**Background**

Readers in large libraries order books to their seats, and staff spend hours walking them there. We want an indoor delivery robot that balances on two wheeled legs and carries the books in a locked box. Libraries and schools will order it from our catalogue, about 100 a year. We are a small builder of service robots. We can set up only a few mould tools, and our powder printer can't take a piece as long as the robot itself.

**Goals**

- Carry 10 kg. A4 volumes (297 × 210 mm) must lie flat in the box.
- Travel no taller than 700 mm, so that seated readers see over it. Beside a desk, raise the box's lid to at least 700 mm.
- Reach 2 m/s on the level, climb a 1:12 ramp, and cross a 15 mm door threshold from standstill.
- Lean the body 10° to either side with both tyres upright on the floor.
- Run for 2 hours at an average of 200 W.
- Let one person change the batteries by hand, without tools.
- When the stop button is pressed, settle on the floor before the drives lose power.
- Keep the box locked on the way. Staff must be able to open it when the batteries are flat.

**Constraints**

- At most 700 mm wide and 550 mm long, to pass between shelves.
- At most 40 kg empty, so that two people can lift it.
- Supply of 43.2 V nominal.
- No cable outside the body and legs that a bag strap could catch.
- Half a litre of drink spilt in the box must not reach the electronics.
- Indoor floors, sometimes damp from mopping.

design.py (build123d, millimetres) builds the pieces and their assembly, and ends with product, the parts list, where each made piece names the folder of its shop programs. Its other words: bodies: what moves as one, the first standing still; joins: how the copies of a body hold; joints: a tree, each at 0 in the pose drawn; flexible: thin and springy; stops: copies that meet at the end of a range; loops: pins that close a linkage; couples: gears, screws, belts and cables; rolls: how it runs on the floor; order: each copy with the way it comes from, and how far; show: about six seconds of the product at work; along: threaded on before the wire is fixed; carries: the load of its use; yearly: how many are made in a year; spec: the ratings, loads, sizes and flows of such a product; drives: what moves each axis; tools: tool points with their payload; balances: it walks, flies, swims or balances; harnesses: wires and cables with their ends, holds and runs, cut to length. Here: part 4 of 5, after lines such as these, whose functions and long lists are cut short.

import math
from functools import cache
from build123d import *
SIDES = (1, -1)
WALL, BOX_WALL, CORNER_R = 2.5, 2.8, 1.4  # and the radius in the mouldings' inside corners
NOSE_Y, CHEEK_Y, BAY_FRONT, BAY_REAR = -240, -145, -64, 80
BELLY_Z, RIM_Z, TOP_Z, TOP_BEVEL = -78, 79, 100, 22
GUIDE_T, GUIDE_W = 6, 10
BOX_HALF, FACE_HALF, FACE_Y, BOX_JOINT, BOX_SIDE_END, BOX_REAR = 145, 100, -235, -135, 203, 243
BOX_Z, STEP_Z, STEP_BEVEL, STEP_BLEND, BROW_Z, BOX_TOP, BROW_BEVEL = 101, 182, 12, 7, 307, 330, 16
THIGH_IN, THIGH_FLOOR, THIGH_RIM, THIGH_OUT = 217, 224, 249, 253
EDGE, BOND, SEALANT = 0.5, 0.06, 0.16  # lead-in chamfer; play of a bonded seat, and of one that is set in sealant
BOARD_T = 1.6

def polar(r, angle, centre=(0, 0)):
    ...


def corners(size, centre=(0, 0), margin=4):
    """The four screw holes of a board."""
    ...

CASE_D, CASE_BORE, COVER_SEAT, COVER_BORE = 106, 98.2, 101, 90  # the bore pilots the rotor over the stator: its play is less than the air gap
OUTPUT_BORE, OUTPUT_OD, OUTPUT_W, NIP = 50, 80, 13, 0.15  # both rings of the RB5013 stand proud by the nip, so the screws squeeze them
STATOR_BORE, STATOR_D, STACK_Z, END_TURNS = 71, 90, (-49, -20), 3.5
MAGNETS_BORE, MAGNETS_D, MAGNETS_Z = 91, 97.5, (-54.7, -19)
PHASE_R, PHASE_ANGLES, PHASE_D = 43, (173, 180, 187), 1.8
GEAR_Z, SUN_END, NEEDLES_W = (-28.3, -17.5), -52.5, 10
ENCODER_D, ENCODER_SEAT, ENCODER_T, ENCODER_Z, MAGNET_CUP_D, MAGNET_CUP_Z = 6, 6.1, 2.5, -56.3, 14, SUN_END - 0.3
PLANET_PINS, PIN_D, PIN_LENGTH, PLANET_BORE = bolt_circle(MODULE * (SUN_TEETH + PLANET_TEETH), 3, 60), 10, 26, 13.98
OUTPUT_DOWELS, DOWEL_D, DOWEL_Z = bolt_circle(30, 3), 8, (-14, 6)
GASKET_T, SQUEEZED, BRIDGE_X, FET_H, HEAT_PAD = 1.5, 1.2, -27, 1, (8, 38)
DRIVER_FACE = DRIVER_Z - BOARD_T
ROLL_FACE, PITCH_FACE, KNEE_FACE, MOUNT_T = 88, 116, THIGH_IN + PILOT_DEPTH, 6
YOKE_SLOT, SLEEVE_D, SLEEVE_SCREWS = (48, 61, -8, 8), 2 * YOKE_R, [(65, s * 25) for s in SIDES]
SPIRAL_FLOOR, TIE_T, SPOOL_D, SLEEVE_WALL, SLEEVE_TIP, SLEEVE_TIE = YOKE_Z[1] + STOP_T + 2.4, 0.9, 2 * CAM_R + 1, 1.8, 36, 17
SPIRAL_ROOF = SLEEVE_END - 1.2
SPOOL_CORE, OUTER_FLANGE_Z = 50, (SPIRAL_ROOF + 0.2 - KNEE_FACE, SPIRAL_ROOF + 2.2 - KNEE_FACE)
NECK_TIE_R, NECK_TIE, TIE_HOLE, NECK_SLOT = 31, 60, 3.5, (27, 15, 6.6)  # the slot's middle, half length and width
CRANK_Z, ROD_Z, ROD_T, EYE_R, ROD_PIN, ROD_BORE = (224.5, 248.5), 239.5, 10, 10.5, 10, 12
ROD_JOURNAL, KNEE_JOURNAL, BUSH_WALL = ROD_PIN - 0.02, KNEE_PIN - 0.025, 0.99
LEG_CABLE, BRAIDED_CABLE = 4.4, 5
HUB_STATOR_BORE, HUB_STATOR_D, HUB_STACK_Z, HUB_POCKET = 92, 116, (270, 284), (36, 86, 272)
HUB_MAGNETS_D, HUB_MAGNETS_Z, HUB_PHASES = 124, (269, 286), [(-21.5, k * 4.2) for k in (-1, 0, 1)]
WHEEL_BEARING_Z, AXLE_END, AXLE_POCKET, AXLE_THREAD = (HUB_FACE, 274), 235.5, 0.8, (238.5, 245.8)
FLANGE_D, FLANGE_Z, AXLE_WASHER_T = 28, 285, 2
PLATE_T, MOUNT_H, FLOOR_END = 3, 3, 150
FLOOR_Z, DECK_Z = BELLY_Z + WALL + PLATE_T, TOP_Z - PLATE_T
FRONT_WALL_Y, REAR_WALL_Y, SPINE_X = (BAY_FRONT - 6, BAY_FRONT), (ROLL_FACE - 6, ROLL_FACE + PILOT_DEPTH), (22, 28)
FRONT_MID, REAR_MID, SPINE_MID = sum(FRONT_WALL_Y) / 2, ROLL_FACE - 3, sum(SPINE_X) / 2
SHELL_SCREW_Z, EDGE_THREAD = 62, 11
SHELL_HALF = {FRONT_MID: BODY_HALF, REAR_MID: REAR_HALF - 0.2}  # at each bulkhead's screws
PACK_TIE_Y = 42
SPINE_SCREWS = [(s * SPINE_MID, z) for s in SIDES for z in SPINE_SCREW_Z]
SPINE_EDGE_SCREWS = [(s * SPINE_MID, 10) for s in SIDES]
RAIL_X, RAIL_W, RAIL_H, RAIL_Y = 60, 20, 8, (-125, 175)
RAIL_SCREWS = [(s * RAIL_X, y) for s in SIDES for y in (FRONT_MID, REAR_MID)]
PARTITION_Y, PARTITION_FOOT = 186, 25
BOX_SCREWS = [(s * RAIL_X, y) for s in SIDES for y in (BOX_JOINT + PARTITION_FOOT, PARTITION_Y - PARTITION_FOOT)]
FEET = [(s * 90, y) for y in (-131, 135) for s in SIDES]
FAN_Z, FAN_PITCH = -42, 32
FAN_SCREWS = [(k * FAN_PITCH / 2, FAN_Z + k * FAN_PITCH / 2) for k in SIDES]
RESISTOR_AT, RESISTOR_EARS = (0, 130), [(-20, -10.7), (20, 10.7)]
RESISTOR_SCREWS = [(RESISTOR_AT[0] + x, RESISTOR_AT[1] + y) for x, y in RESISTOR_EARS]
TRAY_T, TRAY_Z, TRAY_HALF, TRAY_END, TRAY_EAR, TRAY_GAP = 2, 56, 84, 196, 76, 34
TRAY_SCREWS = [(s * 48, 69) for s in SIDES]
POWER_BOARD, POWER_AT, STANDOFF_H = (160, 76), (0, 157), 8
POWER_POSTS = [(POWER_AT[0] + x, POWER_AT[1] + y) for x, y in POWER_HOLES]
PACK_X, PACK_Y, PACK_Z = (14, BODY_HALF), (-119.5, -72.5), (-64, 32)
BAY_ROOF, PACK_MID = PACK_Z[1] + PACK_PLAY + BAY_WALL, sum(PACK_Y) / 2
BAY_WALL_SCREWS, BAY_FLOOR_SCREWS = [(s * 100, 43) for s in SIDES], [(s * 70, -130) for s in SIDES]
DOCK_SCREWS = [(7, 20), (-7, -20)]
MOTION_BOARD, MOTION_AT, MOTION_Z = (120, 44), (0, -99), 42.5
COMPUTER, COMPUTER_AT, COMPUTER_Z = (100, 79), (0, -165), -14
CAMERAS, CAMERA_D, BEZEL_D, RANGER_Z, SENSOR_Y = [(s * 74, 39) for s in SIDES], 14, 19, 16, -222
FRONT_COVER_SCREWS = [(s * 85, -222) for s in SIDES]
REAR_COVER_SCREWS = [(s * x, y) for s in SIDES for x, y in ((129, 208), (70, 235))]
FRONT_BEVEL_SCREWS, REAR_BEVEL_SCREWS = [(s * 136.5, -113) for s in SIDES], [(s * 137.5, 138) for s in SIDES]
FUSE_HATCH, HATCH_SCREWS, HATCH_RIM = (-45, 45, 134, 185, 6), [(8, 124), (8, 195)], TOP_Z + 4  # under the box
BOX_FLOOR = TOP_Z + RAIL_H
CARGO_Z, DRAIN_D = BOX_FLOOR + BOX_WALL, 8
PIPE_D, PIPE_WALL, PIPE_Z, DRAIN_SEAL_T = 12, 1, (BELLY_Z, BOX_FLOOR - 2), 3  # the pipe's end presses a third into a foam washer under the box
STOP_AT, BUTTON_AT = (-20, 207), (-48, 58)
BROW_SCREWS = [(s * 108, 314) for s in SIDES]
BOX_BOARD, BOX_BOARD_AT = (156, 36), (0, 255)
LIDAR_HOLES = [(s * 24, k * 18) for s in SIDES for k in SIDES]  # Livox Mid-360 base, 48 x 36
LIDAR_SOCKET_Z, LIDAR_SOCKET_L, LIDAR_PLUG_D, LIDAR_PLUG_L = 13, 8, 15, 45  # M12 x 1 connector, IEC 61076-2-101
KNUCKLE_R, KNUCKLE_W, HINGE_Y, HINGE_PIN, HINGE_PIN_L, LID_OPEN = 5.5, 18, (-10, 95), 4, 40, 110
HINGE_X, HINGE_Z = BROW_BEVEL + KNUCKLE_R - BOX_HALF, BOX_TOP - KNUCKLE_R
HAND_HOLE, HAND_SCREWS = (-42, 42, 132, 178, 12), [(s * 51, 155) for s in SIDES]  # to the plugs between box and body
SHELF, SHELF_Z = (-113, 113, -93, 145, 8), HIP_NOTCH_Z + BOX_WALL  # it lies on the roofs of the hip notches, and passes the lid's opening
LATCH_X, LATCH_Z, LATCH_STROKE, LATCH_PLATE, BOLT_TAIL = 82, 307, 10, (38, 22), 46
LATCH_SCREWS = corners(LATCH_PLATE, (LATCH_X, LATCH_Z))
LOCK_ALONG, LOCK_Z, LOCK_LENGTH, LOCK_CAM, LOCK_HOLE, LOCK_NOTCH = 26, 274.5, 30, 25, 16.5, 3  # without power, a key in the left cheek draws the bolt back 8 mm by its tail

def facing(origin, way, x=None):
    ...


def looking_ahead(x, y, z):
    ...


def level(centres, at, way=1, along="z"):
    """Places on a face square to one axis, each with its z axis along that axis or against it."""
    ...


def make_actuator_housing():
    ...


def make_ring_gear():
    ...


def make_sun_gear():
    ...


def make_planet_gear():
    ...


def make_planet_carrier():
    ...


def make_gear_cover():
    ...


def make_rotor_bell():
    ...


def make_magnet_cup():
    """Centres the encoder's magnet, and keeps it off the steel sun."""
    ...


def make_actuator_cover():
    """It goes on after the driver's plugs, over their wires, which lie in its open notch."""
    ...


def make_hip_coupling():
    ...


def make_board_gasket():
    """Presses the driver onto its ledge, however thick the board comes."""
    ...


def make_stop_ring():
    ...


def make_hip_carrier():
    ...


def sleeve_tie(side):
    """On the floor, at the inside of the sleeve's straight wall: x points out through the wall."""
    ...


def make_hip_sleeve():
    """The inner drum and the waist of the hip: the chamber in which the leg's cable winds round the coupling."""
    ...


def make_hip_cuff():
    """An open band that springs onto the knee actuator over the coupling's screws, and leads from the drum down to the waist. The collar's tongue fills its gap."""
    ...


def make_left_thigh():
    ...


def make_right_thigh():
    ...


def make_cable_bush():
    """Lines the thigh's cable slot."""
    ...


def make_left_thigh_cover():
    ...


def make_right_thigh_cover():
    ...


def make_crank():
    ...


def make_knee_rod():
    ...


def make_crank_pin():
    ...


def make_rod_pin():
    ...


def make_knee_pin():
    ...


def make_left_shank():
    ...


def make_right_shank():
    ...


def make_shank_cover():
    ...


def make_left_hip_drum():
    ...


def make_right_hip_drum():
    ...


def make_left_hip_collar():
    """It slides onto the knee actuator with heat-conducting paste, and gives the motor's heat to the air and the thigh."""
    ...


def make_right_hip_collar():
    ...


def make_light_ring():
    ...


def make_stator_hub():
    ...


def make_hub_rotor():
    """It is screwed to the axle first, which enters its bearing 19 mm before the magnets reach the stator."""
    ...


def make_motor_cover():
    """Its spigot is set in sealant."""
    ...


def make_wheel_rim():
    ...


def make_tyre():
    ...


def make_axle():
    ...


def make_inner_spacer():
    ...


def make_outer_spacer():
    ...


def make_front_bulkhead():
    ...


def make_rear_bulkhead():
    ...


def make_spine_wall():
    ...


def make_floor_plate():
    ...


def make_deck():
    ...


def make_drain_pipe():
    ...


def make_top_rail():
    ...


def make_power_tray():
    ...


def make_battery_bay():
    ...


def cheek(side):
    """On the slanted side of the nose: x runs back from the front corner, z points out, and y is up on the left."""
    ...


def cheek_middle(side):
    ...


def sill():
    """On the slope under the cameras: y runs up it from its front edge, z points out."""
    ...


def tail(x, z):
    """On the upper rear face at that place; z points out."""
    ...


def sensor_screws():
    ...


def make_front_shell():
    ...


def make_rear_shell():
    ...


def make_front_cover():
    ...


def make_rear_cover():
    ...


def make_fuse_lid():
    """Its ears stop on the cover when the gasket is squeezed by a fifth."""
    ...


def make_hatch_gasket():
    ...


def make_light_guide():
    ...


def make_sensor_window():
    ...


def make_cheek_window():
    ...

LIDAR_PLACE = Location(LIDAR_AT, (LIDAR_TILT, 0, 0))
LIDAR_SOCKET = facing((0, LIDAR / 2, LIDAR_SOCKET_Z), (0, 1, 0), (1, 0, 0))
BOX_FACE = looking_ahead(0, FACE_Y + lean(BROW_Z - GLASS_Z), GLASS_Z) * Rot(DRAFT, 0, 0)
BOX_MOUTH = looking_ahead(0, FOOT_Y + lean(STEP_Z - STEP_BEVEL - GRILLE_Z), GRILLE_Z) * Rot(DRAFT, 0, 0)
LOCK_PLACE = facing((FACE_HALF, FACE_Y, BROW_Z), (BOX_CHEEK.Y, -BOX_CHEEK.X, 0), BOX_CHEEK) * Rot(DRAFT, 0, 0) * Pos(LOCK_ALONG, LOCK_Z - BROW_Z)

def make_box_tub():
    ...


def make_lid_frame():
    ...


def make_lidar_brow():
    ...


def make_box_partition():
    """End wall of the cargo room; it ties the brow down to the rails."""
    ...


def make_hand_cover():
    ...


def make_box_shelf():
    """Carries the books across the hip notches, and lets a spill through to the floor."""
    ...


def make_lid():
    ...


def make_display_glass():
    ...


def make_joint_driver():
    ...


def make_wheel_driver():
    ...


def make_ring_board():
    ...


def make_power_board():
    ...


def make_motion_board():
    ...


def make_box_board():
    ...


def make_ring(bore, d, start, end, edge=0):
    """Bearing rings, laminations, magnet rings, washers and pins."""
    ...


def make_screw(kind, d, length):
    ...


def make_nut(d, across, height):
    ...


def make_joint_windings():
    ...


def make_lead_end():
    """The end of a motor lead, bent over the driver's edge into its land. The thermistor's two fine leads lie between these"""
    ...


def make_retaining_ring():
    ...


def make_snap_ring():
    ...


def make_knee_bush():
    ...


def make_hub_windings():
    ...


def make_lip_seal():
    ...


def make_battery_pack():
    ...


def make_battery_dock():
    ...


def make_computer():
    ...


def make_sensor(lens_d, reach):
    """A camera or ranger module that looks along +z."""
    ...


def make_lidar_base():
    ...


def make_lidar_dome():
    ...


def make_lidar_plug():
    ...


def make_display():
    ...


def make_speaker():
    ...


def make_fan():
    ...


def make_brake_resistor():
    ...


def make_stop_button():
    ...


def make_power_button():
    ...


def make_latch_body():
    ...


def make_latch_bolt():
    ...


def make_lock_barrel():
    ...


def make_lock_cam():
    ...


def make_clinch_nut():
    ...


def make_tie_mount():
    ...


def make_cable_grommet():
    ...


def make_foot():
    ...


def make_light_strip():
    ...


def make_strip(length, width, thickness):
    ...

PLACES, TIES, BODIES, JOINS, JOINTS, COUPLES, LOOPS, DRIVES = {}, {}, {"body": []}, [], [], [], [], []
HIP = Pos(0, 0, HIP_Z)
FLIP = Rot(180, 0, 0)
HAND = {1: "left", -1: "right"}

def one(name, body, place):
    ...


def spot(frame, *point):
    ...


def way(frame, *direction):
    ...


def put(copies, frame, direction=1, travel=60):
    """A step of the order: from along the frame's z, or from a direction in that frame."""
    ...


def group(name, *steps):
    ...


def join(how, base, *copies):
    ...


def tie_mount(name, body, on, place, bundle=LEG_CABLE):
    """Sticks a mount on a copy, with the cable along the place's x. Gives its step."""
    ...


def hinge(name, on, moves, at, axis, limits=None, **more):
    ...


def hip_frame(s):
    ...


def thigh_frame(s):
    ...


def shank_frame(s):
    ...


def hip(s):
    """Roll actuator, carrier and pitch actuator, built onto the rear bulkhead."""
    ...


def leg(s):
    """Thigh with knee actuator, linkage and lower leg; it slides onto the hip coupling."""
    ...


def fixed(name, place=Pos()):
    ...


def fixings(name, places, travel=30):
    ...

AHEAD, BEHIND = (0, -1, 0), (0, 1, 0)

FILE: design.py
def chassis():
    """Frame, boards and computer."""
    walls = [fixed("Spine wall", Pos(s * SPINE_MID, 0)) for s in SIDES]
    tray, standoffs = fixed("Power tray"), [fixed("Standoff", Pos(*p, TRAY_Z)) for p in POWER_POSTS]
    join("press", tray, *standoffs)
    floor, bay, pipe = fixed("Floor plate"), fixed("Battery bay"), fixed("Drain pipe")
    join("glue", floor, pipe)
    nuts, inserts = [fixed("Clinch nut", p) for p in level(FEET, FLOOR_Z)], [fixed("Insert M4", p) for p in level(BAY_FLOOR_SCREWS, FLOOR_Z, -1)]
    join("press", floor, *nuts)
    join("press", bay, *inserts)  # melted in
    docks = [facing((s * 4, PACK_MID, 0), (s, 0, 0), (0, s, 0)) for s in SIDES]
    return [put(walls, HIP, 1, 180), *fixings("Cap screw M4x16", level(SPINE_SCREWS, REAR_WALL_Y[1], 1, "y"), 80),
            *(tie_mount(f"{HAND[s]} {name}", "body", wall, HIP * facing((s * SPINE_X[0], y, z), (-s, 0, 0), BEHIND), 5.2 if "pack" in name else 4.6) for s, wall in zip(SIDES, walls)
              for name, y, z in (("spine", 74, 60), ("pack front", -PACK_TIE_Y, 0), ("pack rear", PACK_TIE_Y, 0), *((("top front", -30, 86), ("top rear", 45, 86)) if s < 0 else ()))),
            put(fixed("Front bulkhead"), HIP, AHEAD), *fixings("Countersunk M4x16", level(SPINE_SCREWS, FRONT_WALL_Y[0], -1, "y")),
            group("floor", {"put": [floor]}, put(nuts, HIP, 1, 10)), put("@floor", HIP, -1), *fixings("Countersunk M4x12", level(RAIL_SCREWS + SPINE_EDGE_SCREWS, FLOOR_Z - PLATE_T, -1)),
            put(pipe, HIP, 1, 190),
            put(fixed("Fan", facing((0, REAR_WALL_Y[1], FAN_Z), BEHIND, (1, 0, 0))), HIP, BEHIND, 80), *fixings("Cap screw M3x16", level(FAN_SCREWS, REAR_WALL_Y[1] + 10, 1, "y"), 80),
            put(fixed("Brake resistor", Pos(*RESISTOR_AT, FLOOR_Z)), HIP, BEHIND, 80), *fixings("Countersunk M3x8", level(RESISTOR_SCREWS, FLOOR_Z - PLATE_T, -1)),
            put([fixed("Resistor nut", p) for p in level(RESISTOR_SCREWS, FLOOR_Z + 2.5)], HIP, 1, 16),
            group("power tray", {"put": [tray]}, put(standoffs, HIP, -1, 12),
                  *(tie_mount(name, "body", tray, HIP * facing((x, TRAY_END - 9, TRAY_Z), (0, 0, -1), BEHIND), d) for name, x, d in (("right roll", -16, LEG_CABLE), ("left roll", 16, LEG_CABLE), ("fan", 31, 1.6), ("brake", 46, 3.6)))),
            put("@power tray", HIP, BEHIND, 80), *fixings("Button screw M4x10", level(TRAY_SCREWS, REAR_WALL_Y[1] + TRAY_T, 1, "y")),
            put(fixed("Power board", Pos(*POWER_AT, TRAY_Z + STANDOFF_H)), HIP), *fixings("Button screw M3x8", level(POWER_POSTS, TRAY_Z + STANDOFF_H + BOARD_T)),
            group("battery bay", {"put": [bay]}, put(inserts, HIP, -1, 10), *(put(fixed("Battery dock", dock), dock, 1, 150) for dock in docks),
                  *fixings("Tapping screw 2.9x9.5", [dock * p for dock in docks for p in level(DOCK_SCREWS, 2)], 150)),
            put("@battery bay", HIP, AHEAD, 90), *fixings("Button screw M4x10", level(BAY_WALL_SCREWS, FRONT_WALL_Y[0] - 4, -1, "y")),
            *fixings("Countersunk M4x10", level(BAY_FLOOR_SCREWS, FLOOR_Z - PLATE_T, -1)),
            put(fixed("Computer", Pos(*COMPUTER_AT, COMPUTER_Z)), HIP, 1, 120), *fixings("Tapping screw 2.9x9.5", level(corners(COMPUTER, COMPUTER_AT), COMPUTER_Z + BOARD_T)),
            put(fixed("Motion board", Pos(*MOTION_AT, MOTION_Z)), HIP), *fixings("Tapping screw 2.9x9.5", level(corners(MOTION_BOARD, MOTION_AT), MOTION_Z + BOARD_T))]


def shells():
    """The body's outside, with its sensors and lights."""
    front, rear, guide = fixed("Front shell"), fixed("Rear shell"), fixed("Light guide", Pos(0, 0, RIM_Z))
    window, strip = fixed("Sensor window", sill() * Pos(0, 0, -1.5)), fixed("Light strip", Pos(0, 0, RIM_Z + GUIDE_T / 2))
    cheeks = [fixed("Cheek window", cheek_middle(s)) for s in SIDES]
    aerials = [fixed("Antenna", cheek_middle(s) * Pos(0, 0, 1 - WALL) * FLIP) for s in SIDES]
    sensors = [fixed("Camera", looking_ahead(x, SENSOR_Y, z)) for x, z in CAMERAS] + [fixed("Ranger", looking_ahead(0, SENSOR_Y, RANGER_Z))]
    join("glue", front, window, guide, *cheeks, *aerials)
    join("glue", guide, strip)
    hatch, gasket = fixed("Fuse lid"), fixed("Hatch gasket", Pos(0, 0, HATCH_RIM + SQUEEZED - GASKET_T))
    join("glue", hatch, gasket)
    button = tail(*BUTTON_AT)
    return [group("front shell", {"put": [front]}, put(window, sill(), 1, 20), *(put(c, cheek(s), 1, 10) for c, s in zip(cheeks, SIDES)), *(put(a, cheek(s), -1, 20) for a, s in zip(aerials, SIDES)),
                  put(sensors, HIP, BEHIND, 180), *fixings("Tapping screw 2.2x6.5", level(sensor_screws(), SENSOR_Y + BOARD_T, 1, "y")), put(guide, HIP, 1, 20), put(strip, HIP, 1, 20)),
            put("@front shell", HIP, AHEAD, 160),
            group("rear shell", {"put": [rear]}, put(fixed("Power button", button), button, 1, 30), put(fixed("Panel nut", button * Pos(0, 0, -5.26)), button, -1, 25)),
            put("@rear shell", HIP, BEHIND, 130), put([fixed("Foot", p) for p in level(FEET, BELLY_Z, -1)], HIP, -1, 20), *fixings("Button screw M4x10", level(FEET, BELLY_Z - 2.5, -1)),
            *fixings("Button screw M4x10", [p for s in SIDES for y, half in SHELL_HALF.items() for p in level([(y, SHELL_SCREW_Z)], s * half, s, "x")]),
            put([fixed("Front cover"), fixed("Rear cover")], HIP, 1, 30), *fixings("Tapping screw 2.9x9.5", level(FRONT_COVER_SCREWS + FRONT_BEVEL_SCREWS + REAR_COVER_SCREWS + REAR_BEVEL_SCREWS, RIM_Z + WALL)),
            group("fuse lid", {"put": [hatch]}, put(gasket, HIP, -1, 15)), put("@fuse lid", HIP, 1, 20), *fixings("Tapping screw 2.9x9.5", level(HATCH_SCREWS, TOP_Z + WALL)),
            put(fixed("Deck"), HIP, 1, 20), *fixings("Button screw M4x10", level(SPINE_EDGE_SCREWS, TOP_Z)),
            put([fixed("Top rail", Pos(s * RAIL_X, 0, TOP_Z)) for s in SIDES], HIP, 1, 20), *fixings("Countersunk M4x20", level(RAIL_SCREWS, TOP_Z + RAIL_H))]


def cargo_box():
    tub, brow, frame, washer = fixed("Box tub"), fixed("Lidar brow"), fixed("Lid frame"), fixed("Drain seal", Pos(0, 0, BOX_FLOOR))
    glass, display, speaker = fixed("Display glass", BOX_FACE * Pos(0, 0, -1)), fixed("Display", BOX_FACE * Pos(0, 0, -BOX_WALL - 6.5)), fixed("Speaker", BOX_MOUTH * Pos(0, 0, -BOX_WALL) * FLIP)
    walls = [fixed("Box partition", place) for place in (Pos(0, BOX_JOINT), Pos(0, PARTITION_Y) * Rot(0, 0, 180))]
    posts, board_y, latch_at = corners(BOX_BOARD, BOX_BOARD_AT), BOX_JOINT + TRAY_T - STANDOFF_H, Pos(LATCH_X, BOX_JOINT, LATCH_Z)
    standoffs = [fixed("Standoff", place) for place in level(posts, BOX_JOINT + TRAY_T, -1, "y")]
    latch, bolt = fixed("Latch body", latch_at), one("Latch bolt", "bolt", HIP * latch_at * facing((0, LATCH_STROKE - 24, 0), BEHIND, (1, 0, 0)))
    lid, pins = one("Lid", "lid", HIP), [one("Hinge pin", "lid", HIP * facing((HINGE_X, y - HINGE_PIN_L / 2, HINGE_Z), BEHIND, (1, 0, 0))) for y in HINGE_Y]
    lock = [fixed("Lock barrel", LOCK_PLACE), one("Lock cam", "lock cam", HIP * LOCK_PLACE)]
    backs = [level(HAND_SCREWS, BOX_JOINT, -1, "y"), level(HAND_SCREWS, PARTITION_Y, 1, "y")]
    nuts = [[fixed("Clinch nut", place) for place in places] for places in backs]
    covers = [fixed("Hand cover", looking_ahead(0, y, 0)) for y in (BOX_JOINT + 2 * TRAY_T, PARTITION_Y - TRAY_T)]
    shelf = fixed("Box shelf", Pos(0, 0, SHELF_Z))
    join("glue", tub, shelf)  # on adhesive strips that let go when pulled, as it comes out for service
    for wall, pressed in zip(walls, nuts):
        join("press", wall, *pressed)
    join("glue", tub, glass, display, speaker)  # on frames of adhesive foam tape
    join("glue", tub, washer)
    join("press", walls[0], *standoffs)
    join("glue", lid, *pins)
    JOINTS.append({"name": "latch", "type": "slide", "on": "body", "moves": "bolt", "at": spot(HIP * latch_at), "axis": AHEAD, "range": [0, LATCH_STROKE]})
    DRIVES.append({"joint": "latch", "by": [latch, bolt], "rated": 3, "peak": 8, "speed": 100})
    hinge("lid", "body", "lid", spot(HIP, HINGE_X, HINGE_Y[0], HINGE_Z), AHEAD, (0, LID_OPEN), after={"latch": LATCH_STROKE})
    hinge("key", "body", "lock cam", spot(HIP * LOCK_PLACE, 0, 0, -LOCK_LENGTH / 2), way(LOCK_PLACE, 0, 0, 1), (0, 90), after={"latch": LATCH_STROKE})  # its last 20 degrees take the bolt back
    return [group("tub", {"put": [tub]}, put(washer, HIP, -1, 10), put(glass, BOX_FACE, 1, 10), put([speaker, display], BOX_FACE, -1, 30),
                  put(lock[0], LOCK_PLACE, 1, 40), put(fixed("Panel nut", LOCK_PLACE * Pos(0, 0, -BOX_WALL - 3)), LOCK_PLACE, -1, 30), put(lock[1], LOCK_PLACE, -1, 36)), put("@tub", HIP, 1, 30),
            group("front partition", {"put": walls[:1]}, put(standoffs, HIP, BEHIND, 12), put(fixed("Box board", facing((0, board_y, BOX_BOARD_AT[1]), AHEAD, (-1, 0, 0))), HIP, AHEAD, 20),
                  *fixings("Button screw M3x8", level(posts, board_y - BOARD_T, -1, "y")), put(nuts[0], HIP, AHEAD, 10),
                  put([latch, bolt], HIP, AHEAD, 20), *fixings("Button screw M3x8", level(LATCH_SCREWS, BOX_JOINT + TRAY_T, 1, "y")),
                  *(tie_mount(name, "body", walls[0], HIP * facing((x, BOX_JOINT, 205), AHEAD, (0, 0, 1)), 2.4) for name, x in (("box", -20), ("lidar", 8)))),
            put("@front partition", HIP, 1, 210), group("rear partition", {"put": walls[1:]}, put(nuts[1], HIP, BEHIND, 10)), put("@rear partition", HIP, 1, 210),
            *fixings("Button screw M5x12", level(BOX_SCREWS, CARGO_Z + TRAY_T)),  # bedded in sealant, like the partitions' feet
            tie_mount("stop", "body", walls[1], HIP * facing((STOP_AT[0], PARTITION_Y, 205), BEHIND, (0, 0, 1)), 2.4),
            group("brow", {"put": [brow]},
                  group("lidar", {"put": [fixed("Lidar base", LIDAR_PLACE), fixed("Lidar dome", LIDAR_PLACE)]}, put(fixed("Lidar plug", LIDAR_PLACE * LIDAR_SOCKET), LIDAR_PLACE, BEHIND, 15)), put("@lidar", LIDAR_PLACE, AHEAD, 110),
                  *fixings("Button screw M3x8", [LIDAR_PLACE * p for p in level(LIDAR_HOLES, -3, -1)], 12)),
            put("@brow", HIP, 1, 40),
            group("lid frame", {"put": [frame]}, put(fixed("Stop button", Pos(*STOP_AT, BOX_TOP)), HIP, 1, 40), put(fixed("Panel nut", Pos(*STOP_AT, BOX_TOP - 6)), HIP, -1, 40)),
            put("@lid frame", HIP, 1, 40), *fixings("Tapping screw 2.9x16", level(BROW_SCREWS, BOX_JOINT + TRAY_T + 4, 1, "y")),
            *fixings("Tapping screw 2.9x16", level(BROW_SCREWS, PARTITION_Y - TRAY_T, -1, "y")),
            *({"put": [cover], "path": [[0, s * 80, 0], [0, 0, 220]]} for cover, s in zip(covers, SIDES)),
            *fixings("Button screw M4x8", [place * Pos(0, 0, -2 * TRAY_T) * FLIP for places in backs for place in places], 80),
            put(shelf, HIP, 1, 200),
            {**put(lid, HIP, 1, 40), "aside": {bolt: [0, -LATCH_STROKE, 0]}}, put(pins[0], HIP, BEHIND, 290), put(pins[1], HIP, BEHIND, 185)]


def packs():
    places = [Pos(0, PACK_MID) * Rot(0, 0, 90 - 90 * s) for s in SIDES]
    copies = [fixed("Battery pack", place) for place in places]
    join("snap", "Battery bay-1", *copies)
    return [put(copy, place, (1, 0, 0), 140) for copy, place in zip(copies, places)]


ORDER = [{"put": [fixed("Rear bulkhead")]}, *hip(1), *hip(-1), *chassis(), *leg(1), *leg(-1), *shells(), *cargo_box(), *packs()]


# ---------------------------------------------------------------- Wiring
# Rails. VBAT, 36 to 50.4 V: two packs, each through a 25 A blade fuse and an ideal diode on the power board.
#   +48V, the motor bus: VBAT behind two switches in series, which the stop button's two contacts hold on; 15 A blade fuses to each leg and each roll drive, on two AWG18 wires a pole.
#   The controller keeps a leg's draw under 12 A in the mean and 28 A for a tenth of a second: peak torque is there up to a third of top speed.
#   +12V, 5 A: the power board's converter, started by the power key and held on by its controller; it feeds motion board and computer, through 0.5 A fan and stop button, and through 2 A box and light strip.
#   Each driver makes its own +12V and +3V3; motion and box boards make +5V and +3V3. The stop cuts the bus after two seconds, in which the robot sits down with its wheels behind the packs' bays.
# Motors. Each has its driver right behind it, with its leads soldered in and the encoder chip over the rotor's magnet. Supply and CAN run
#   power board - roll driver, and power board - pitch driver - knee driver - wheel driver. The drives have no brakes; what they feed back goes into the packs, or above 55 V into the brake resistor.
#   The bridges switch at 40 kHz. A joint driver's DC link keeps 160 uF under bias, which holds the ripple of 66 A to 1.3 V from peak to peak; a wheel driver's keeps 60 uF.
#   Each driver and the power board clamp the bus from 57 V, and 660 uF on the power board damp the leads. Ahead of the switches, 100 uF damp the lead of a pack that is plugged in.
#   The encoders read the rotors. On the board's other face a magnetic counter keeps the rotor's turns without power, 46 where a joint needs 6, so each joint knows its angle at switch-on and doesn't home.
#   When a thermistor reads hot, the robot stands taller, which at 85 degrees of bend takes 30% off the knees' heat with books aboard, or sits down.
# Sensors. The inertial sensor is on the motion board, which also reads the ranger and the stop button; cameras, lidar and antennas go to the computer;
#   display, loudspeaker, latch and lid switch to the box board.
HARNESSES = []
UP, DOWN = (0, 0, 1), (0, 0, -1)
SPIRAL, SPIRAL_LENGTH = 1000, 742

PITCH_CUP, KNEE_CUP, SPIRAL_Z = PITCH_FACE + DRIVER_FACE - 5, KNEE_FACE + DRIVER_FACE - 4.5, SPIRAL_FLOOR + 2.7  # levels at which it lies
WIRE = "PTFE flex"  # thin-walled, so that it fits the plugs' contacts, and fine-stranded, for the loops at hip and knee


def harness(name, after, ends, runs, wires=(), holds=None, cables=()):
    ties = {stop: TIES[stop] for run in runs for stop in (run["via"] if isinstance(run, dict) else run) if isinstance(stop, str) and stop in TIES}
    HARNESSES.append({"name": name.capitalize(), "after": after, "ends": ends, "holds": {**ties, **(holds or {})}, "runs": runs, "wires": list(wires), "cables": list(cables)})


def socket(board, number, **more):
    return {"board": board, "ref": f"J{number}", **more}


def end(on, by, frame, at, out, row=(1, 0, 0), **more):
    return {"on": on, "by": by, "at": spot(frame, *at), "out": way(frame, *out), "row": way(frame, *row), **more}


def inline(at, out, mate, ways=4):
    """Half of a plug pair between body and box. The lidar's has a fifth, empty way, so the 12 V plug beside it doesn't fit."""
    return {"by": f"JST SM {ways}", "at": spot(HIP, *at), "out": out, "row": (1, 0, 0), "mates": mate, "keyed": "by colour"}


def taped(on, frame, at, along):
    return {"by": "tape", "on": on, "at": spot(frame, *at), "along": way(frame, *along)}


def led(frame, *points, mirror=(1, 1)):
    return [spot(frame, x * mirror[0], y * mirror[1], z) for x, y, z in points]


def pin_to_pin(*cores, ends="ab", first=0):
    return [[net, f"{ends[0]}.{first + pin}", f"{ends[1]}.{pin}", wire, amps] for pin, (net, wire, amps) in enumerate(cores, 1)]


def supply(net, gauge, amps, back="GND"):
    return (net, f"AWG{gauge} {WIRE} red", amps), (back, f"AWG{gauge} {WIRE} black", amps)


def pair(first, second, colours=("yellow", "green")):
    return [(net, f"AWG26 {WIRE} {colour}", 0.05) for net, colour in zip((first, second), colours)]


def twisted(*via):
    return {"via": list(via), "cover": "twisted"}


def wire_leg(s):
    hand, letter, k = HAND[s], HAND[s][0].upper(), 1 if s > 0 else 2
    roll, pitch, knee = (f"Joint driver-{n}" for n in (2 * k - 1, 2 * k, 4 + k))
    hip_at, thigh_at, shank_at, beside_case = hip_frame(s), thigh_frame(s), shank_frame(s), (CASE_D + LEG_CABLE) / 2 + 0.1
    body = lambda *points: led(HIP, *points, mirror=(s, 1))
    on = lambda frame, *points: led(frame, *points, mirror=(1, s))
    drive = lambda board, number: socket(board, number, amps=8.5, keyed="both sockets of a driver are alike")
    doubled = lambda net, amps: [core for core in supply(net, 18, amps / 2) for _ in range(2)]
    feed = lambda fused, amps: pin_to_pin(*doubled(f"{fused}_{letter}>+48V", amps), *pair(f"CANH_{letter}>CANH", f"CANL_{letter}>CANL"))
    chain = lambda amps: pin_to_pin(*doubled("+48V", amps), *pair("CANH", "CANL"))
    harness(f"{hand} pack lead", "Motion board-1", {"a": end(f"Battery dock-{k}", "lead", HIP, (s * 10, PACK_MID + 10, 2), BEHIND, UP), "b": socket("Power board-1", k, keyed="either pack may go to either socket")},
            [["a", 47, f"{hand} pack front", 86, f"{hand} pack rear", 110, *body((9, 68, 18), (7, 80, 52), (9, 98, 68)), "b"]], pin_to_pin(*supply(f"PACK_{letter}", 12, 20)[::-1]))
    roll_open, pitch_open = (f"Motor lead end-{len(PHASE_ANGLES) * n}" for n in (2 * k - 1, 2 * k))  # the last step before each rear cover: the sockets lie open
    later = lambda name, after: {name: {**TIES[name], "after": after}}
    harness(f"{hand} roll feed", roll_open, {"a": socket("Power board-1", 4 + k, amps=8.5, keyed="by length", after="Motion board-1"), "b": drive(roll, k)},
            [twisted("a", 85, *body((17, 198, 93), (16, 208, 75), (16, 206, 56)), f"{hand} roll", 145, *body((16, 165, 38), (22, 154, 10), (38, 153, 3), (54, 153, 8), (70, 152, 27)), "b")], feed("ROLL", 6),
            later(f"{hand} roll", "Motion board-1"))
    harness(f"{hand} leg feed", pitch_open, {"a": socket("Power board-1", 2 + k, amps=8.5, keyed="by length", after="Motion board-1"), "b": drive(pitch, k)},
            [twisted("a", 135, *body((52, 166, 93), (46, 138, 88), (26, 112, 80), (15, 94, 63)), f"{hand} spine"),
             {"via": [f"{hand} spine", 127, *body((20, 48, 60), (36, 38, 52), (50, 36, 28)), f"{hand} hip"], "cover": "braid"},
             twisted(f"{hand} hip", 115, *on(hip_at, (39, -13, PITCH_CUP - 13), (50, -14, PITCH_CUP - 13), (57, -7, PITCH_CUP - 7), (53, -4, PITCH_CUP), (38, -8, PITCH_CUP), (20, -27, PITCH_CUP)), "b")], feed("LEG", 12),
            {**later(f"{hand} spine", "Motion board-1"), **later(f"{hand} hip", TIES[f"{hand} hip"]["tie"])})
    outer, inner, core = SLEEVE_D / 2 - SLEEVE_WALL - BRAIDED_CABLE / 2, NECK_TIE_R, NECK_TIE_R - 1
    spiral = [(*polar(outer + (core - outer) * a / SPIRAL, -SLEEVE_TIP - a), SPIRAL_Z) for a in range(20, SPIRAL, 40)]
    on_wall, on_neck = hip_at * sleeve_tie(s), thigh_at * Rot(0, 0, s * NECK_TIE)
    harness(f"{hand} hip loop", pitch_open, {"a": drive(pitch, 3 - k), "b": {**drive(knee, k), "fitted_in_place": True}},
            [twisted("a", 100, *on(hip_at, (20, 27, PITCH_CUP), (38, 8, PITCH_CUP), (50, 3, PITCH_CUP), (56, 3, PITCH_CUP + 13)), "case", 64, *on(hip_at, (57, 4, PITCH_FACE - 6), (58, 3, PITCH_FACE + 7), (57, -6, SPIRAL_Z)), "sleeve"),
             {"via": ["sleeve", SPIRAL_LENGTH, *on(hip_at, *spiral), "neck",
                      115, *on(thigh_at, (*polar(inner, NECK_SLOT[0] + 9), SPIRAL_ROOF + 3), (*polar(inner, NECK_SLOT[0]), KNEE_CUP - 6), (38, 0, KNEE_CUP - 2), (35, -18, KNEE_CUP - 2), (18, -29, KNEE_CUP)), "b"], "cover": "braid"}], chain(9),
            {"case": {**taped(f"Actuator housing-{2 * k}", hip_at, (beside_case, s * 3, PITCH_FACE - 30), UP), "after": f"@{hand} hip pitch cover"},
             "sleeve": {"tie": f"Hip sleeve-{k}", "at": spot(on_wall, -BRAIDED_CABLE / 2 - 0.1, 0, SPIRAL_Z - SPIRAL_FLOOR), "along": way(on_wall, 0, -s, 0), "after": f"Hip sleeve-{k}"},
             "neck": {"tie": f"Hip coupling-{k}", "at": spot(on_neck, inner, 0, KNEE_FACE + OUTER_FLANGE_Z[0] - 2.7), "along": way(on_neck, 0, -s, 0), "after": f"Hip coupling-{k}"}})
    harness(f"{hand} knee loop", f"@{hand} linkage", {"a": drive(knee, 3 - k), "b": {**drive(f"Wheel driver-{k}", 1), "fitted_in_place": True}},
            [twisted("a", 109, *on(thigh_at, (18, 25, KNEE_CUP + 2), (33, 11, KNEE_CUP + 2), (47, 2, KNEE_CUP - 1), (beside_case, 2, 164)), "case", 100, *on(thigh_at, (beside_case, 2, 212), (62, 3, 225), (80, 15, 229)), f"{hand} thigh",
                     200, *on(thigh_at, (150, 24, 227.5), (185, 20, 227), (210, 13, 227), (215, -6, 227)), *on(shank_at, (20, 12, 228), (42, 4, 233)), "grommet", 83, *on(shank_at, (105, 0, 233.5), (132, 0, 233), (146, 0, 227)), "b")], chain(4),
            {"case": taped(f"Actuator housing-{4 + k}", thigh_at, (beside_case, s * 2, 195), UP), "grommet": {"by": f"Cable grommet-{k}", "at": spot(PLACES["Cable grommet"][k - 1]), "along": way(shank_at, 1, 0, 0)}})
    harness(f"{hand} ring lead", f"@{hand} linkage", {"a": socket(knee, 3), "b": socket(f"Ring board-{k}", 1)},
            [["a", 105, *on(thigh_at, (40, -1, KNEE_CUP + 3), (49, -3, KNEE_CUP), (55, -3, 164), (55, -3, 212), (60, -5, 223)), "floor", 100, *on(thigh_at, (78, -14, 232), (68, -20, 243), (40, -20, 244), (32, -4, 250)), "b"]],
            pin_to_pin(*supply("+12V", 26, 0.1)), {"floor": taped(f"{hand.title()} thigh-1", thigh_at, (70, -s * 10, THIGH_FLOOR + 1.1), (1, -s * 0.4, 0))})
    harness(f"{hand} camera lead", "@front shell", {"a": end(f"Camera-{k}", "JST GH 4", HIP, (s * CAMERAS[0][0], SENSOR_Y + BOARD_T + 4, CAMERAS[0][1]), BEHIND), "b": computer("JST GH 4", s * 22, -1, keyed="by length")},
            [["a", 90, *body((62, -198, 38), (34, -197, 28), (22, -198, 10)), "b"]], cables=[{"kind": "USB cable", "d": 2.4, "from": "a", "to": "b", "amps": 0.2}])
    harness(f"{hand} antenna lead", "@front shell", {"a": end(f"Antenna-{k}", "lead", HIP * cheek_middle(s), (0, 0, -WALL), DOWN), "b": computer("U.FL", s * 36, -1, row=BEHIND, exit=[s, 0, 0], keyed="by length")},
            [["a", 125, *body((95, -186, 32), (72, -194, 2)), "b"]], cables=[{"kind": "coax", "d": 1.13, "from": "a", "to": "b"}])


def computer(plug, x, side, **more):
    return end("Computer-1", plug, HIP * Pos(*COMPUTER_AT, COMPUTER_Z), (x, side * 33, 6), UP, **more)


def wire_body():
    at = lambda *points: led(HIP, *points)
    power, motion, box = (lambda number, board=f"{name} board-1": socket(board, number) for name in ("Power", "Motion", "Box"))
    harness("Control link", "Motion board-1", {"a": power(7), "b": motion(1)},
            [twisted("a", 110, *at((-33, 120, 92), (-10, 98, 84), (-9, 80, 83)), "right top rear", 77, "right top front", 95, *at((-9, -62, 77), (-20, -84, 76), (-34, -93, 70)), "b")],
            pin_to_pin(*supply("+12V", 20, 3.7), *pair("CANH_L", "CANL_L"), *pair("CANH_R", "CANL_R", ("orange", "blue")), *pair("STOP", "BRAKE", ("white", "grey"))))
    harness("Fan lead", "Motion board-1", {"a": end("Fan-1", "lead", HIP, (10, REAR_WALL_Y[1] + 7, FAN_Z + 20), UP), "b": power(10)},
            [["a", 140, *at((16, 110, 10), (30, 150, 50)), "fan", 60, *at((33, 203, 60), (36, 197, 82)), "b"]], pin_to_pin(*supply("AUX_12V", 26, 0.1)))
    lugs = {name: end("Brake resistor-1", "solder", HIP * Pos(*RESISTOR_AT, FLOOR_Z), (s * 31, 0, 9.3), UP) for name, s in zip("pq", SIDES)}
    harness("Brake lead", "Motion board-1", {**lugs, "b": power(11)}, [["p", 65, "fork"], ["q", 65, "fork"], twisted("fork", 125, *at((14, 138, 30), (40, 162, 50)), "brake", 80, *at((51, 208, 62), (58, 200, 91)), "b")],
            [["BRAKE_48V", "p.1", "b.1", f"AWG16 {WIRE} red", 4], ["DUMP", "q.1", "b.2", f"AWG16 {WIRE} blue", 4]], {"fork": {"at": spot(HIP, *RESISTOR_AT, -15), "along": UP}})
    harness("Button lead", "@rear shell", {"a": end("Power button-1", "lead", HIP * tail(*BUTTON_AT), (0, 0, -20), DOWN), "b": power(9)}, [["a", 45, *at((-52, 200, 84)), "b"]], pin_to_pin(*pair("BUTTON", "KEY")))
    stop_at, box_at, lidar_at = (STOP_AT[0], 203, 145), (-12, -160, 140), (10, -160, 140)
    stop = pin_to_pin(*pair("AUX_12V", "STOP_A", ("red", "white")), *pair("AUX_12V", "STOP_B", ("red", "grey")))
    harness("Stop link", "@rear shell", {"a": inline(stop_at, DOWN, "Stop lead.b"), "b": power(8)}, [twisted("a", 72, *at((-22, 203, 108), (-28, 199, 92)), "b")], stop)
    harness("Stop lead", "@lid frame", {"a": end("Stop button-1", "solder", HIP, (*STOP_AT, BOX_TOP - 28), DOWN, pitch=3), "b": inline(stop_at, UP, "Stop link.a")},
            [twisted("a", 143, *at((2, 215, 280), (10, 212, 255), (-11, 198, 232)), "stop", 56, "b")], stop)
    harness("Computer lead", "Motion board-1", {"a": motion(2), "b": computer("JST XH 4", -30, 1)}, [twisted("a", 95, *at((-38, -122, 64), (-33, -133, 45)), "b")], pin_to_pin(*supply("+12V", 22, 2.1), *pair("HOST_TX", "HOST_RX")))
    harness("Ranger lead", "@front shell", {"a": {**motion(5), "keyed": "by label"}, "b": end("Ranger-1", "JST GH 4", HIP, (0, SENSOR_Y + BOARD_T + 4, RANGER_Z), BEHIND)},
            [twisted("a", 125, *at((26, -128, 62), (12, -175, 42), (2, -198, 22)), "b")], pin_to_pin(*supply("+5V", 26, 0.1), *pair("SDA", "SCL")))
    harness("Light lead", "@front shell", {"a": motion(4), "b": end("Light strip-1", "lead", HIP, (55, NOSE_Y + GUIDE_W + 2, RIM_Z + GUIDE_T / 2), BEHIND)},
            [["a", 130, *at((46, -128, 68), (52, -180, 78)), "b"]], pin_to_pin(*supply("BOX_12V", 26, 0.4, "LIGHT")))
    link, ethernet = pin_to_pin(*supply("BOX_12V", 24, 1.2), *pair("BOX_TX", "BOX_RX")), pair("ETH_TX+", "ETH_TX-", ("orange", "white")) + pair("ETH_RX+", "ETH_RX-", ("green", "grey"))
    harness("Box link", "@front shell", {"a": motion(3), "b": inline(box_at, DOWN, "Box lead.a")}, [twisted("a", 105, *at((-18, -128, 70), (-12, -160, 92)), "b")], link)
    harness("Box lead", "@front partition", {"a": inline(box_at, UP, "Box link.b"), "b": box(1)}, [twisted("a", 65, "box", 105, *at((-34, -160, 232), (-54, -172, 248)), "b")], link)
    harness("Lidar link", "@front shell", {"a": inline(lidar_at, DOWN, "Lidar lead.c", 5), "b": computer("JST GH 4", 0, 1, keyed="by label")},
            [twisted("a", 125, *at((8, -158, 92), (0, -128, 62)), "bay", 34, "b")], pin_to_pin(*ethernet), {"bay": taped("Battery bay-1", HIP, (0, PACK_Y[0] - 3.7, 26), DOWN)})
    harness("Lidar lead", "@brow", {"a": end("Lidar base-1", "M12 12", PLACES["Lidar plug"][0], (0, 0, LIDAR_PLUG_L), UP, drawn="Lidar plug-1"), "b": box(2), "c": inline(lidar_at, UP, "Lidar link.a", 5)},
            [twisted("a", 125, *at((4, -114, 350), (8, -106, 342), (4, -116, 333), (0, -138, 332), (0, -149, 315)), "fork"), twisted("fork", 100, *at((-20, -172, 258), (-52, -170, 245)), "b"),
             twisted("fork", 90, *at((4, -156, 235)), "lidar", 60, "c")],
            pin_to_pin(*supply("BOX_12V", 26, 0.6)) + pin_to_pin(*ethernet, ends="ac", first=3), {"fork": {"at": spot(HIP, 0, -156, 285), "along": DOWN}})  # Mid-360: 1 supply, 2 and 3 ground, 4 to 7 Ethernet
    harness("Display lead", "@front partition", {"a": box(3), "b": end("Display-1", "JST GH 4", PLACES["Display"][0], (0, -35, -BOARD_T - 5), DOWN)},
            [twisted("a", 120, *at((40, -172, 260), (12, -195, 212)), "b")], pin_to_pin(*supply("+5V", 26, 0.4), *pair("FACE_TX", "FACE_RX")))
    harness("Speaker lead", "@front partition", {"a": box(5), "b": end("Speaker-1", "solder", PLACES["Speaker"][0], (0, 0, 5.5), UP, pitch=6)},
            [twisted("a", 140, *at((68, -176, 250), (72, -210, 195)), "wall", 90, *at((50, -204, 142), (14, -194, 146)), "b")], pin_to_pin(*supply("VOICE_P", 26, 0.4, "VOICE_N")),
            {"wall": taped("Box tub-1", HIP * BOX_MOUTH, (70, 14, -BOX_WALL - 1.2), (0, -1, 0))})
    harness("Latch lead", "@front partition", {"a": box(4), "b": end("Latch body-1", "lead", PLACES["Latch body"][0], (-4, -14, -9), DOWN, pitch=1.5)},
            [twisted("a", 85, *at((62, -170, 250), (72, -168, 270), (78, -152, 284)), "b")], pin_to_pin(*supply("BOX_12V", 26, 0.4, "COIL"), *pair("LID", "GND", ("white", "grey"))))


wire_leg(1)
wire_leg(-1)
wire_body()

if __name__ == "__main__":
    copies = lambda name, piece: [place * piece for place in PLACES[name]]
    assembly = Compound(children=[
        *copies("Actuator housing", make_actuator_housing()),  # Actuator housing
        *copies("Ring gear", make_ring_gear()),  # Ring gear
        *copies("Sun gear", make_sun_gear()),  # Sun gear
        *copies("Planet gear", make_planet_gear()),  # Planet gear
        *copies("Planet carrier", make_planet_carrier()),  # Planet carrier
        *copies("Gear cover", make_gear_cover()),  # Gear cover
        *copies("Rotor bell", make_rotor_bell()),  # Rotor bell
        *copies("Actuator cover", make_actuator_cover()),  # Actuator cover
        *copies("Board gasket", make_board_gasket()),  # Board gasket
        *copies("Hip coupling", make_hip_coupling()),  # Hip coupling
        *copies("Hip carrier", make_hip_carrier()),  # Hip carrier
        *copies("Stop ring", make_stop_ring()),  # Stop ring
        *copies("Hip sleeve", make_hip_sleeve()),  # Hip sleeve
        *copies("Hip cuff", make_hip_cuff()),  # Hip cuff
        *copies("Left thigh", make_left_thigh()),  # Left thigh
        *copies("Right thigh", make_right_thigh()),  # Right thigh
        *copies("Left thigh cover", make_left_thigh_cover()),  # Left thigh cover
        *copies("Right thigh cover", make_right_thigh_cover()),  # Right thigh cover
        *copies("Crank", make_crank()),  # Crank
        *copies("Knee rod", make_knee_rod()),  # Knee rod
        *copies("Crank pin", make_crank_pin()),  # Crank pin
        *copies("Knee pin", make_knee_pin()),  # Knee pin
        *copies("Left shank", make_left_shank()),  # Left shank
        *copies("Right shank", make_right_shank()),  # Right shank
        *copies("Shank cover", make_shank_cover()),  # Shank cover
        *copies("Left hip drum", make_left_hip_drum()),  # Left hip drum
        *copies("Right hip drum", make_right_hip_drum()),  # Right hip drum
        *copies("Left hip collar", make_left_hip_collar()),  # Left hip collar
        *copies("Right hip collar", make_right_hip_collar()),  # Right hip collar
        *copies("Light ring", make_light_ring()),  # Light ring
        *copies("Stator hub", make_stator_hub()),  # Stator hub
        *copies("Wheel rim", make_wheel_rim()),  # Wheel rim
        *copies("Tyre", make_tyre()),  # Tyre
        *copies("Axle", make_axle()),  # Axle
        *copies("Inner spacer", make_inner_spacer()),  # Inner spacer
        *copies("Outer spacer", make_outer_spacer()),  # Outer spacer
        *copies("Cable bush", make_cable_bush()),  # Cable bush
        *copies("Front bulkhead", make_front_bulkhead()),  # Front bulkhead
        *copies("Rear bulkhead", make_rear_bulkhead()),  # Rear bulkhead
        *copies("Spine wall", make_spine_wall()),  # Spine wall
        *copies("Floor plate", make_floor_plate()),  # Floor plate
        *copies("Deck", make_deck()),  # Deck
        *copies("Top rail", make_top_rail()),  # Top rail
        *copies("Power tray", make_power_tray()),  # Power tray
        *copies("Battery bay", make_battery_bay()),  # Battery bay
        *copies("Front shell", make_front_shell()),  # Front shell
        *copies("Rear shell", make_rear_shell()),  # Rear shell
        *copies("Front cover", make_front_cover()),  # Front cover
        *copies("Rear cover", make_rear_cover()),  # Rear cover
        *copies("Light guide", make_light_guide()),  # Light guide
        *copies("Sensor window", make_sensor_window()),  # Sensor window
        *copies("Cheek window", make_cheek_window()),  # Cheek window
        *copies("Box tub", make_box_tub()),  # Box tub
        *copies("Box partition", make_box_partition()),  # Box partition
        *copies("Lidar brow", make_lidar_brow()),  # Lidar brow
        *copies("Lid frame", make_lid_frame()),  # Lid frame
        *copies("Lid", make_lid()),  # Lid
        *copies("Display glass", make_display_glass()),  # Display glass
        *copies("Joint driver", make_joint_driver()),  # Joint driver
        *copies("Wheel driver", make_wheel_driver()),  # Wheel driver
        *copies("Ring board", make_ring_board()),  # Ring board
        *copies("Power board", make_power_board()),  # Power board
        *copies("Motion board", make_motion_board()),  # Motion board
        *copies("Box board", make_box_board()),  # Box board
        *copies("Magnet cup", make_magnet_cup()),  # Magnet cup
        *copies("Rod pin", make_rod_pin()),  # Rod pin
        *copies("Hub rotor", make_hub_rotor()),  # Hub rotor
        *copies("Motor cover", make_motor_cover()),  # Motor cover
        *copies("Drain pipe", make_drain_pipe()),  # Drain pipe
        *copies("Fuse lid", make_fuse_lid()),  # Fuse lid
        *copies("Hatch gasket", make_hatch_gasket()),  # Hatch gasket
        *copies("Hand cover", make_hand_cover()),  # Hand cover
        *copies("Box shelf", make_box_shelf()),  # Box shelf
        *copies("Joint stator", make_ring(STATOR_BORE, STATOR_D, *STACK_Z)),  # Joint stator
        *copies("Joint windings", make_joint_windings()),  # Joint windings
        *copies("Motor lead end", make_lead_end()),  # Motor lead end
        *copies("Joint magnet ring", make_ring(MAGNETS_BORE, MAGNETS_D, *MAGNETS_Z)),  # Joint magnet ring
        *copies("Output bearing outer ring", make_ring(64.6, OUTPUT_OD, 0, OUTPUT_W, EDGE)),  # Output bearing outer ring
        *copies("Output bearing inner ring", make_ring(OUTPUT_BORE, 64.4, 0, OUTPUT_W, EDGE)),  # Output bearing inner ring
        *copies("Rotor bearing outer ring", make_ring(20, 26, 0, 5)),  # Rotor bearing outer ring
        *copies("Rotor bearing inner ring", make_ring(17, 19.9, 0, 5)),  # Rotor bearing inner ring
        *copies("Bearing 6001 outer ring", make_ring(17.2, 28, 0, 8)),  # Bearing 6001 outer ring
        *copies("Bearing 6001 inner ring", make_ring(12, 17.1, 0, 8)),  # Bearing 6001 inner ring
        *copies("Planet pin", make_ring(0, PIN_D, 0, PIN_LENGTH, 0.8)),  # Planet pin
        *copies("Output dowel", make_ring(0, DOWEL_D, 0, DOWEL_Z[1] - DOWEL_Z[0], 0.8)),  # Output dowel
        *copies("Planet needle cup", make_ring(PIN_D + 0.03, 14, 0, NEEDLES_W)),  # Planet needle cup
        *copies("Retaining ring", make_retaining_ring()),  # Retaining ring
        *copies("Snap ring", make_snap_ring()),  # Snap ring
        *copies("Rod bush", make_ring(ROD_BORE - 2 * BUSH_WALL, ROD_BORE + 0.04, 0, ROD_T)),  # Rod bush
        *copies("Knee bush", make_knee_bush()),  # Knee bush
        *copies("Encoder magnet", make_ring(0, ENCODER_D, 0, ENCODER_T)),  # Encoder magnet
        *copies("Lip seal", make_lip_seal()),  # Lip seal
        *copies("Heat pad", make_strip(*HEAT_PAD, SQUEEZED)),  # Heat pad
        *copies("Hub stator", make_ring(HUB_STATOR_BORE, HUB_STATOR_D, *HUB_STACK_Z)),  # Hub stator
        *copies("Hub windings", make_hub_windings()),  # Hub windings
        *copies("Hub magnet ring", make_ring(HUB_STATOR_D + 1, HUB_MAGNETS_D, *HUB_MAGNETS_Z)),  # Hub magnet ring
        *copies("Axle nut", make_nut(10, 16, 5)),  # Axle nut
        *copies("Axle washer", make_ring(10.1, 16, 0, AXLE_WASHER_T)),  # Axle washer
        *copies("Knee washer", make_ring(6.4, 18, 0, 1.6)),  # Knee washer
        *copies("Wheel washer", make_ring(6.4, 18, 0, 1.6)),  # Wheel washer
        *copies("Wheel dowel", make_ring(0, 3, 0, 12, 0.3)),  # Wheel dowel
        *copies("Clinch nut", make_clinch_nut()),  # Clinch nut
        *copies("Resistor nut", make_nut(3, 5.5, 2.4)),  # Resistor nut
        *copies("Insert M2", make_ring(2, 3, -3, 0)),  # Insert M2
        *copies("Insert M4", make_ring(4, 5, -6, 0)),  # Insert M4
        *copies("Standoff", make_ring(3, 4.2, 0, STANDOFF_H)),  # Standoff
        *copies("Hinge pin", make_ring(0, HINGE_PIN, 0, HINGE_PIN_L, 0.4)),  # Hinge pin
        *copies("Battery pack", make_battery_pack()),  # Battery pack
        *copies("Battery dock", make_battery_dock()),  # Battery dock
        *copies("Computer", make_computer()),  # Computer
        *copies("Camera", make_sensor(CAMERA_D, 12)),  # Camera
        *copies("Ranger", make_sensor(6.4, 11)),  # Ranger
        *copies("Lidar base", make_lidar_base()),  # Lidar base
        *copies("Lidar dome", make_lidar_dome()),  # Lidar dome
        *copies("Lidar plug", make_lidar_plug()),  # Lidar plug
        *copies("Display", make_display()),  # Display
        *copies("Speaker", make_speaker()),  # Speaker
        *copies("Brake resistor", make_brake_resistor()),  # Brake resistor
        *copies("Fan", make_fan()),  # Fan
        *copies("Stop button", make_stop_button()),  # Stop button
        *copies("Power button", make_power_button()),  # Power button
        *copies("Panel nut", make_nut(16, 19, 3)),  # Panel nut
        *copies("Latch body", make_latch_body()),  # Latch body
        *copies("Latch bolt", make_latch_bolt()),  # Latch bolt
        *copies("Lock barrel", make_lock_barrel()),  # Lock barrel
        *copies("Lock cam", make_lock_cam()),  # Lock cam
        *copies("Drain seal", make_ring(DRAIN_D, 20, -DRAIN_SEAL_T, 0)),  # Drain seal
        *copies("Tie mount", make_tie_mount()),  # Tie mount
        *copies("Cable grommet", make_cable_grommet()),  # Cable grommet
        *copies("Foot", make_foot()),  # Foot
        *copies("Light strip", make_light_strip()),  # Light strip
        *copies("Antenna", make_strip(45, 10, 1)),  # Antenna
        *copies("Button screw M3x8", make_screw("button", 3, 8)),  # Button screw M3x8
        *copies("Button screw M4x8", make_screw("button", 4, 8)),  # Button screw M4x8
        *copies("Button screw M4x10", make_screw("button", 4, 10)),  # Button screw M4x10
        *copies("Button screw M5x12", make_screw("button", 5, 12)),  # Button screw M5x12
        *copies("Button screw M6x12", make_screw("button", 6, 12)),  # Button screw M6x12
        *copies("Cap screw M2x4", make_screw("cap", 2, 4)),  # Cap screw M2x4
        *copies("Cap screw M3x16", make_screw("cap", 3, 16)),  # Cap screw M3x16
        *copies("Cap screw M3x20", make_screw("cap", 3, 20)),  # Cap screw M3x20
        *copies("Cap screw M3x30", make_screw("cap", 3, 30)),  # Cap screw M3x30
        *copies("Cap screw M4x16", make_screw("cap", 4, 16)),  # Cap screw M4x16
        *copies("Cap screw M5x20", make_screw("cap", 5, 20)),  # Cap screw M5x20
        *copies("Cap screw M5x40", make_screw("cap", 5, 40)),  # Cap screw M5x40
        *copies("Countersunk M3x10", make_screw("countersunk", 3, 10)),  # Countersunk M3x10
        *copies("Countersunk M3x8", make_screw("countersunk", 3, 8)),  # Countersunk M3x8
        *copies("Countersunk M4x10", make_screw("countersunk", 4, 10)),  # Countersunk M4x10
        *copies("Countersunk M4x12", make_screw("countersunk", 4, 12)),  # Countersunk M4x12
        *copies("Countersunk M4x16", make_screw("countersunk", 4, 16)),  # Countersunk M4x16
        *copies("Countersunk M4x20", make_screw("countersunk", 4, 20)),  # Countersunk M4x20
        *copies("Tapping screw 2.2x6.5", make_screw("tapping", 2.2, 6.5)),  # Tapping screw 2.2x6.5
        *copies("Tapping screw 2.9x16", make_screw("tapping", 2.9, 16)),  # Tapping screw 2.9x16
        *copies("Tapping screw 2.9x9.5", make_screw("tapping", 2.9, 9.5)),  # Tapping screw 2.9x9.5
    ])

JOINT_MOTOR = "frameless outer-rotor torque motor 90 x 29 with thermistor, 48 V, 5.75 N m, 18.1 N m peak, 1680 rpm"
HUB_MOTOR = "frameless outer-rotor torque motor 116 x 14, 48 V, 5 N m, 15 N m peak, 400 rpm"
OUTPUT_BEARING = "sealed crossed roller bearing RB5013 UU"
LIDAR_UNIT = "Livox Mid-360 lidar, 12 V 6.5 W"
LATCH_UNIT = "solenoid latch 12 V 5 W, stroke 10, with face plate, slanted bolt, release tail, return spring and lid switch"
LOCK_UNIT = "keyed cam lock M16 x 30, quarter turn, with cam"
BUSH_STRIP = "mild steel strip with sintered bronze and PTFE lining"


def leg_stops(s):
    hand, k = HAND[s], (3 - s) // 2
    pairs = {"hip roll": [f"Hip carrier-{k}", f"Stop ring-{2 * k - 1}"], "hip pitch": [f"Hip coupling-{k}", f"Stop ring-{2 * k}"], "knee": [f"Crank-{k}", f"{hand.title()} thigh-1"]}
    limits = {joint["name"]: joint.get("range") for joint in JOINTS}
    return [{"joint": f"{hand} {name}", "at": at, "between": pair} for name, pair in pairs.items() for at in limits[f"{hand} {name}"]]


def both(**moves):
    return {f"{hand} {joint.replace('_', ' ')}": value for hand in HAND.values() for joint, value in moves.items()}


product = {
    "name": "Wheel-legged indoor delivery robot",
    "yearly": 100,
    "pieces": {
        "Actuator housing": {"folder": "actuator_housing", "material": "aluminium 6061-T6", "finish": "#1b1b1d anodised"},
        "Ring gear": {"folder": "ring_gear", "material": "alloy steel 42CrMo4", "finish": "steel"},
        "Sun gear": {"folder": "sun_gear", "material": "case-hardening steel 16MnCr5", "finish": "steel"},
        "Planet gear": {"folder": "planet_gear", "material": "case-hardening steel 16MnCr5", "finish": "steel"},
        "Planet carrier": {"folder": "planet_carrier", "material": "aluminium 7075-T6", "finish": "aluminium"},
        "Gear cover": {"folder": "gear_cover", "material": "aluminium 6061-T6", "finish": "aluminium"},
        "Rotor bell": {"folder": "rotor_bell", "material": "aluminium 7075-T6", "finish": "aluminium"},
        "Actuator cover": {"folder": "actuator_cover", "material": "aluminium 6061-T6", "finish": "#1b1b1d anodised"},
        "Board gasket": {"folder": "board_gasket", "material": "silicone", "finish": "black rubber"},
        "Hip coupling": {"folder": "hip_coupling", "material": "aluminium 7075-T6", "finish": "#1b1b1d anodised"},
        "Hip carrier": {"folder": "hip_carrier", "material": "aluminium 7075-T6", "finish": "#1b1b1d anodised"},
        "Stop ring": {"folder": "stop_ring", "material": "stainless steel 304", "finish": "blackened steel"},
        "Hip sleeve": {"folder": "hip_sleeve", "material": "PA12", "finish": "#1b1b1d plastic"},
        "Hip cuff": {"folder": "hip_cuff", "material": "PA12", "finish": "#1b1b1d plastic", "flexible": True},
        "Left thigh": {"folder": "left_thigh", "material": "aluminium 6061-T6", "finish": "#1b1b1d anodised"},
        "Right thigh": {"folder": "right_thigh", "material": "aluminium 6061-T6", "finish": "#1b1b1d anodised"},
        "Left thigh cover": {"folder": "left_thigh_cover", "material": "aluminium 6061-T6", "finish": "#1b1b1d anodised"},
        "Right thigh cover": {"folder": "right_thigh_cover", "material": "aluminium 6061-T6", "finish": "#1b1b1d anodised"},
        "Crank": {"folder": "crank", "material": "aluminium 7075-T6", "finish": "aluminium"},
        "Knee rod": {"folder": "knee_rod", "material": "aluminium 7075-T6", "finish": "#1b1b1d anodised"},
        "Crank pin": {"folder": "crank_pin", "material": "bearing steel 100Cr6", "finish": "steel"},
        "Knee pin": {"folder": "knee_pin", "material": "alloy steel 42CrMo4", "finish": "blackened steel"},
        "Left shank": {"folder": "left_shank", "material": "aluminium 6061-T6", "finish": "#1b1b1d anodised"},
        "Right shank": {"folder": "right_shank", "material": "aluminium 6061-T6", "finish": "#1b1b1d anodised"},
        "Shank cover": {"folder": "shank_cover", "material": "PA12", "finish": "#1b1b1d paint"},
        "Left hip drum": {"folder": "left_hip_drum", "material": "PA12", "finish": "#1b1b1d paint"},
        "Right hip drum": {"folder": "right_hip_drum", "material": "PA12", "finish": "#1b1b1d paint"},
        "Left hip collar": {"folder": "left_hip_collar", "material": "aluminium 6061-T6", "finish": "#1b1b1d anodised"},
        "Right hip collar": {"folder": "right_hip_collar", "material": "aluminium 6061-T6", "finish": "#1b1b1d anodised"},
        "Light ring": {"folder": "light_ring", "material": "acrylic", "finish": "white plastic"},
        "Stator hub": {"folder": "stator_hub", "material": "aluminium 6061-T6", "finish": "#1b1b1d anodised"},
        "Wheel rim": {"folder": "wheel_rim", "material": "aluminium 6061-T6", "finish": "#1b1b1d anodised"},
        "Tyre": {"folder": "tyre", "material": "rubber NR", "finish": "black rubber"},
        "Axle": {"folder": "axle", "material": "stainless steel 303", "finish": "stainless steel", "threads": [{"male": True, "d": 10, "pitch": 1, "from": [0, 0, AXLE_THREAD[0]], "to": [0, 0, AXLE_THREAD[1]]}]},
        "Inner spacer": {"folder": "inner_spacer", "material": "stainless steel 303", "finish": "stainless steel"},
        "Outer spacer": {"folder": "outer_spacer", "material": "aluminium 6061-T6", "finish": "aluminium"},
        "Cable bush": {"folder": "cable_bush", "material": "PA12", "finish": "#1b1b1d plastic"},
        "Front bulkhead": {"folder": "front_bulkhead", "material": "aluminium 6061-T6", "finish": "#1b1b1d anodised"},
        "Rear bulkhead": {"folder": "rear_bulkhead", "material": "aluminium 6061-T6", "finish": "#1b1b1d anodised"},
        "Spine wall": {"folder": "spine_wall", "material": "aluminium 6061-T6", "finish": "#1b1b1d anodised"},
        "Floor plate": {"folder": "floor_plate", "material": "aluminium 5052-H32", "finish": "#1b1b1d anodised"},
        "Deck": {"folder": "deck", "material": "aluminium 5052-H32", "finish": "#1b1b1d anodised"},
        "Top rail": {"folder": "top_rail", "material": "aluminium 6063-T6", "finish": "#1b1b1d anodised"},
        "Power tray": {"folder": "power_tray", "material": "aluminium 5052-H32", "finish": "aluminium"},

        "Battery bay": {"folder": "battery_bay", "material": "PA12 V0", "finish": "#1b1b1d plastic"},
        "Front shell": {"folder": "front_shell", "material": "PC-ABS V0", "finish": "#1b1b1d paint"},
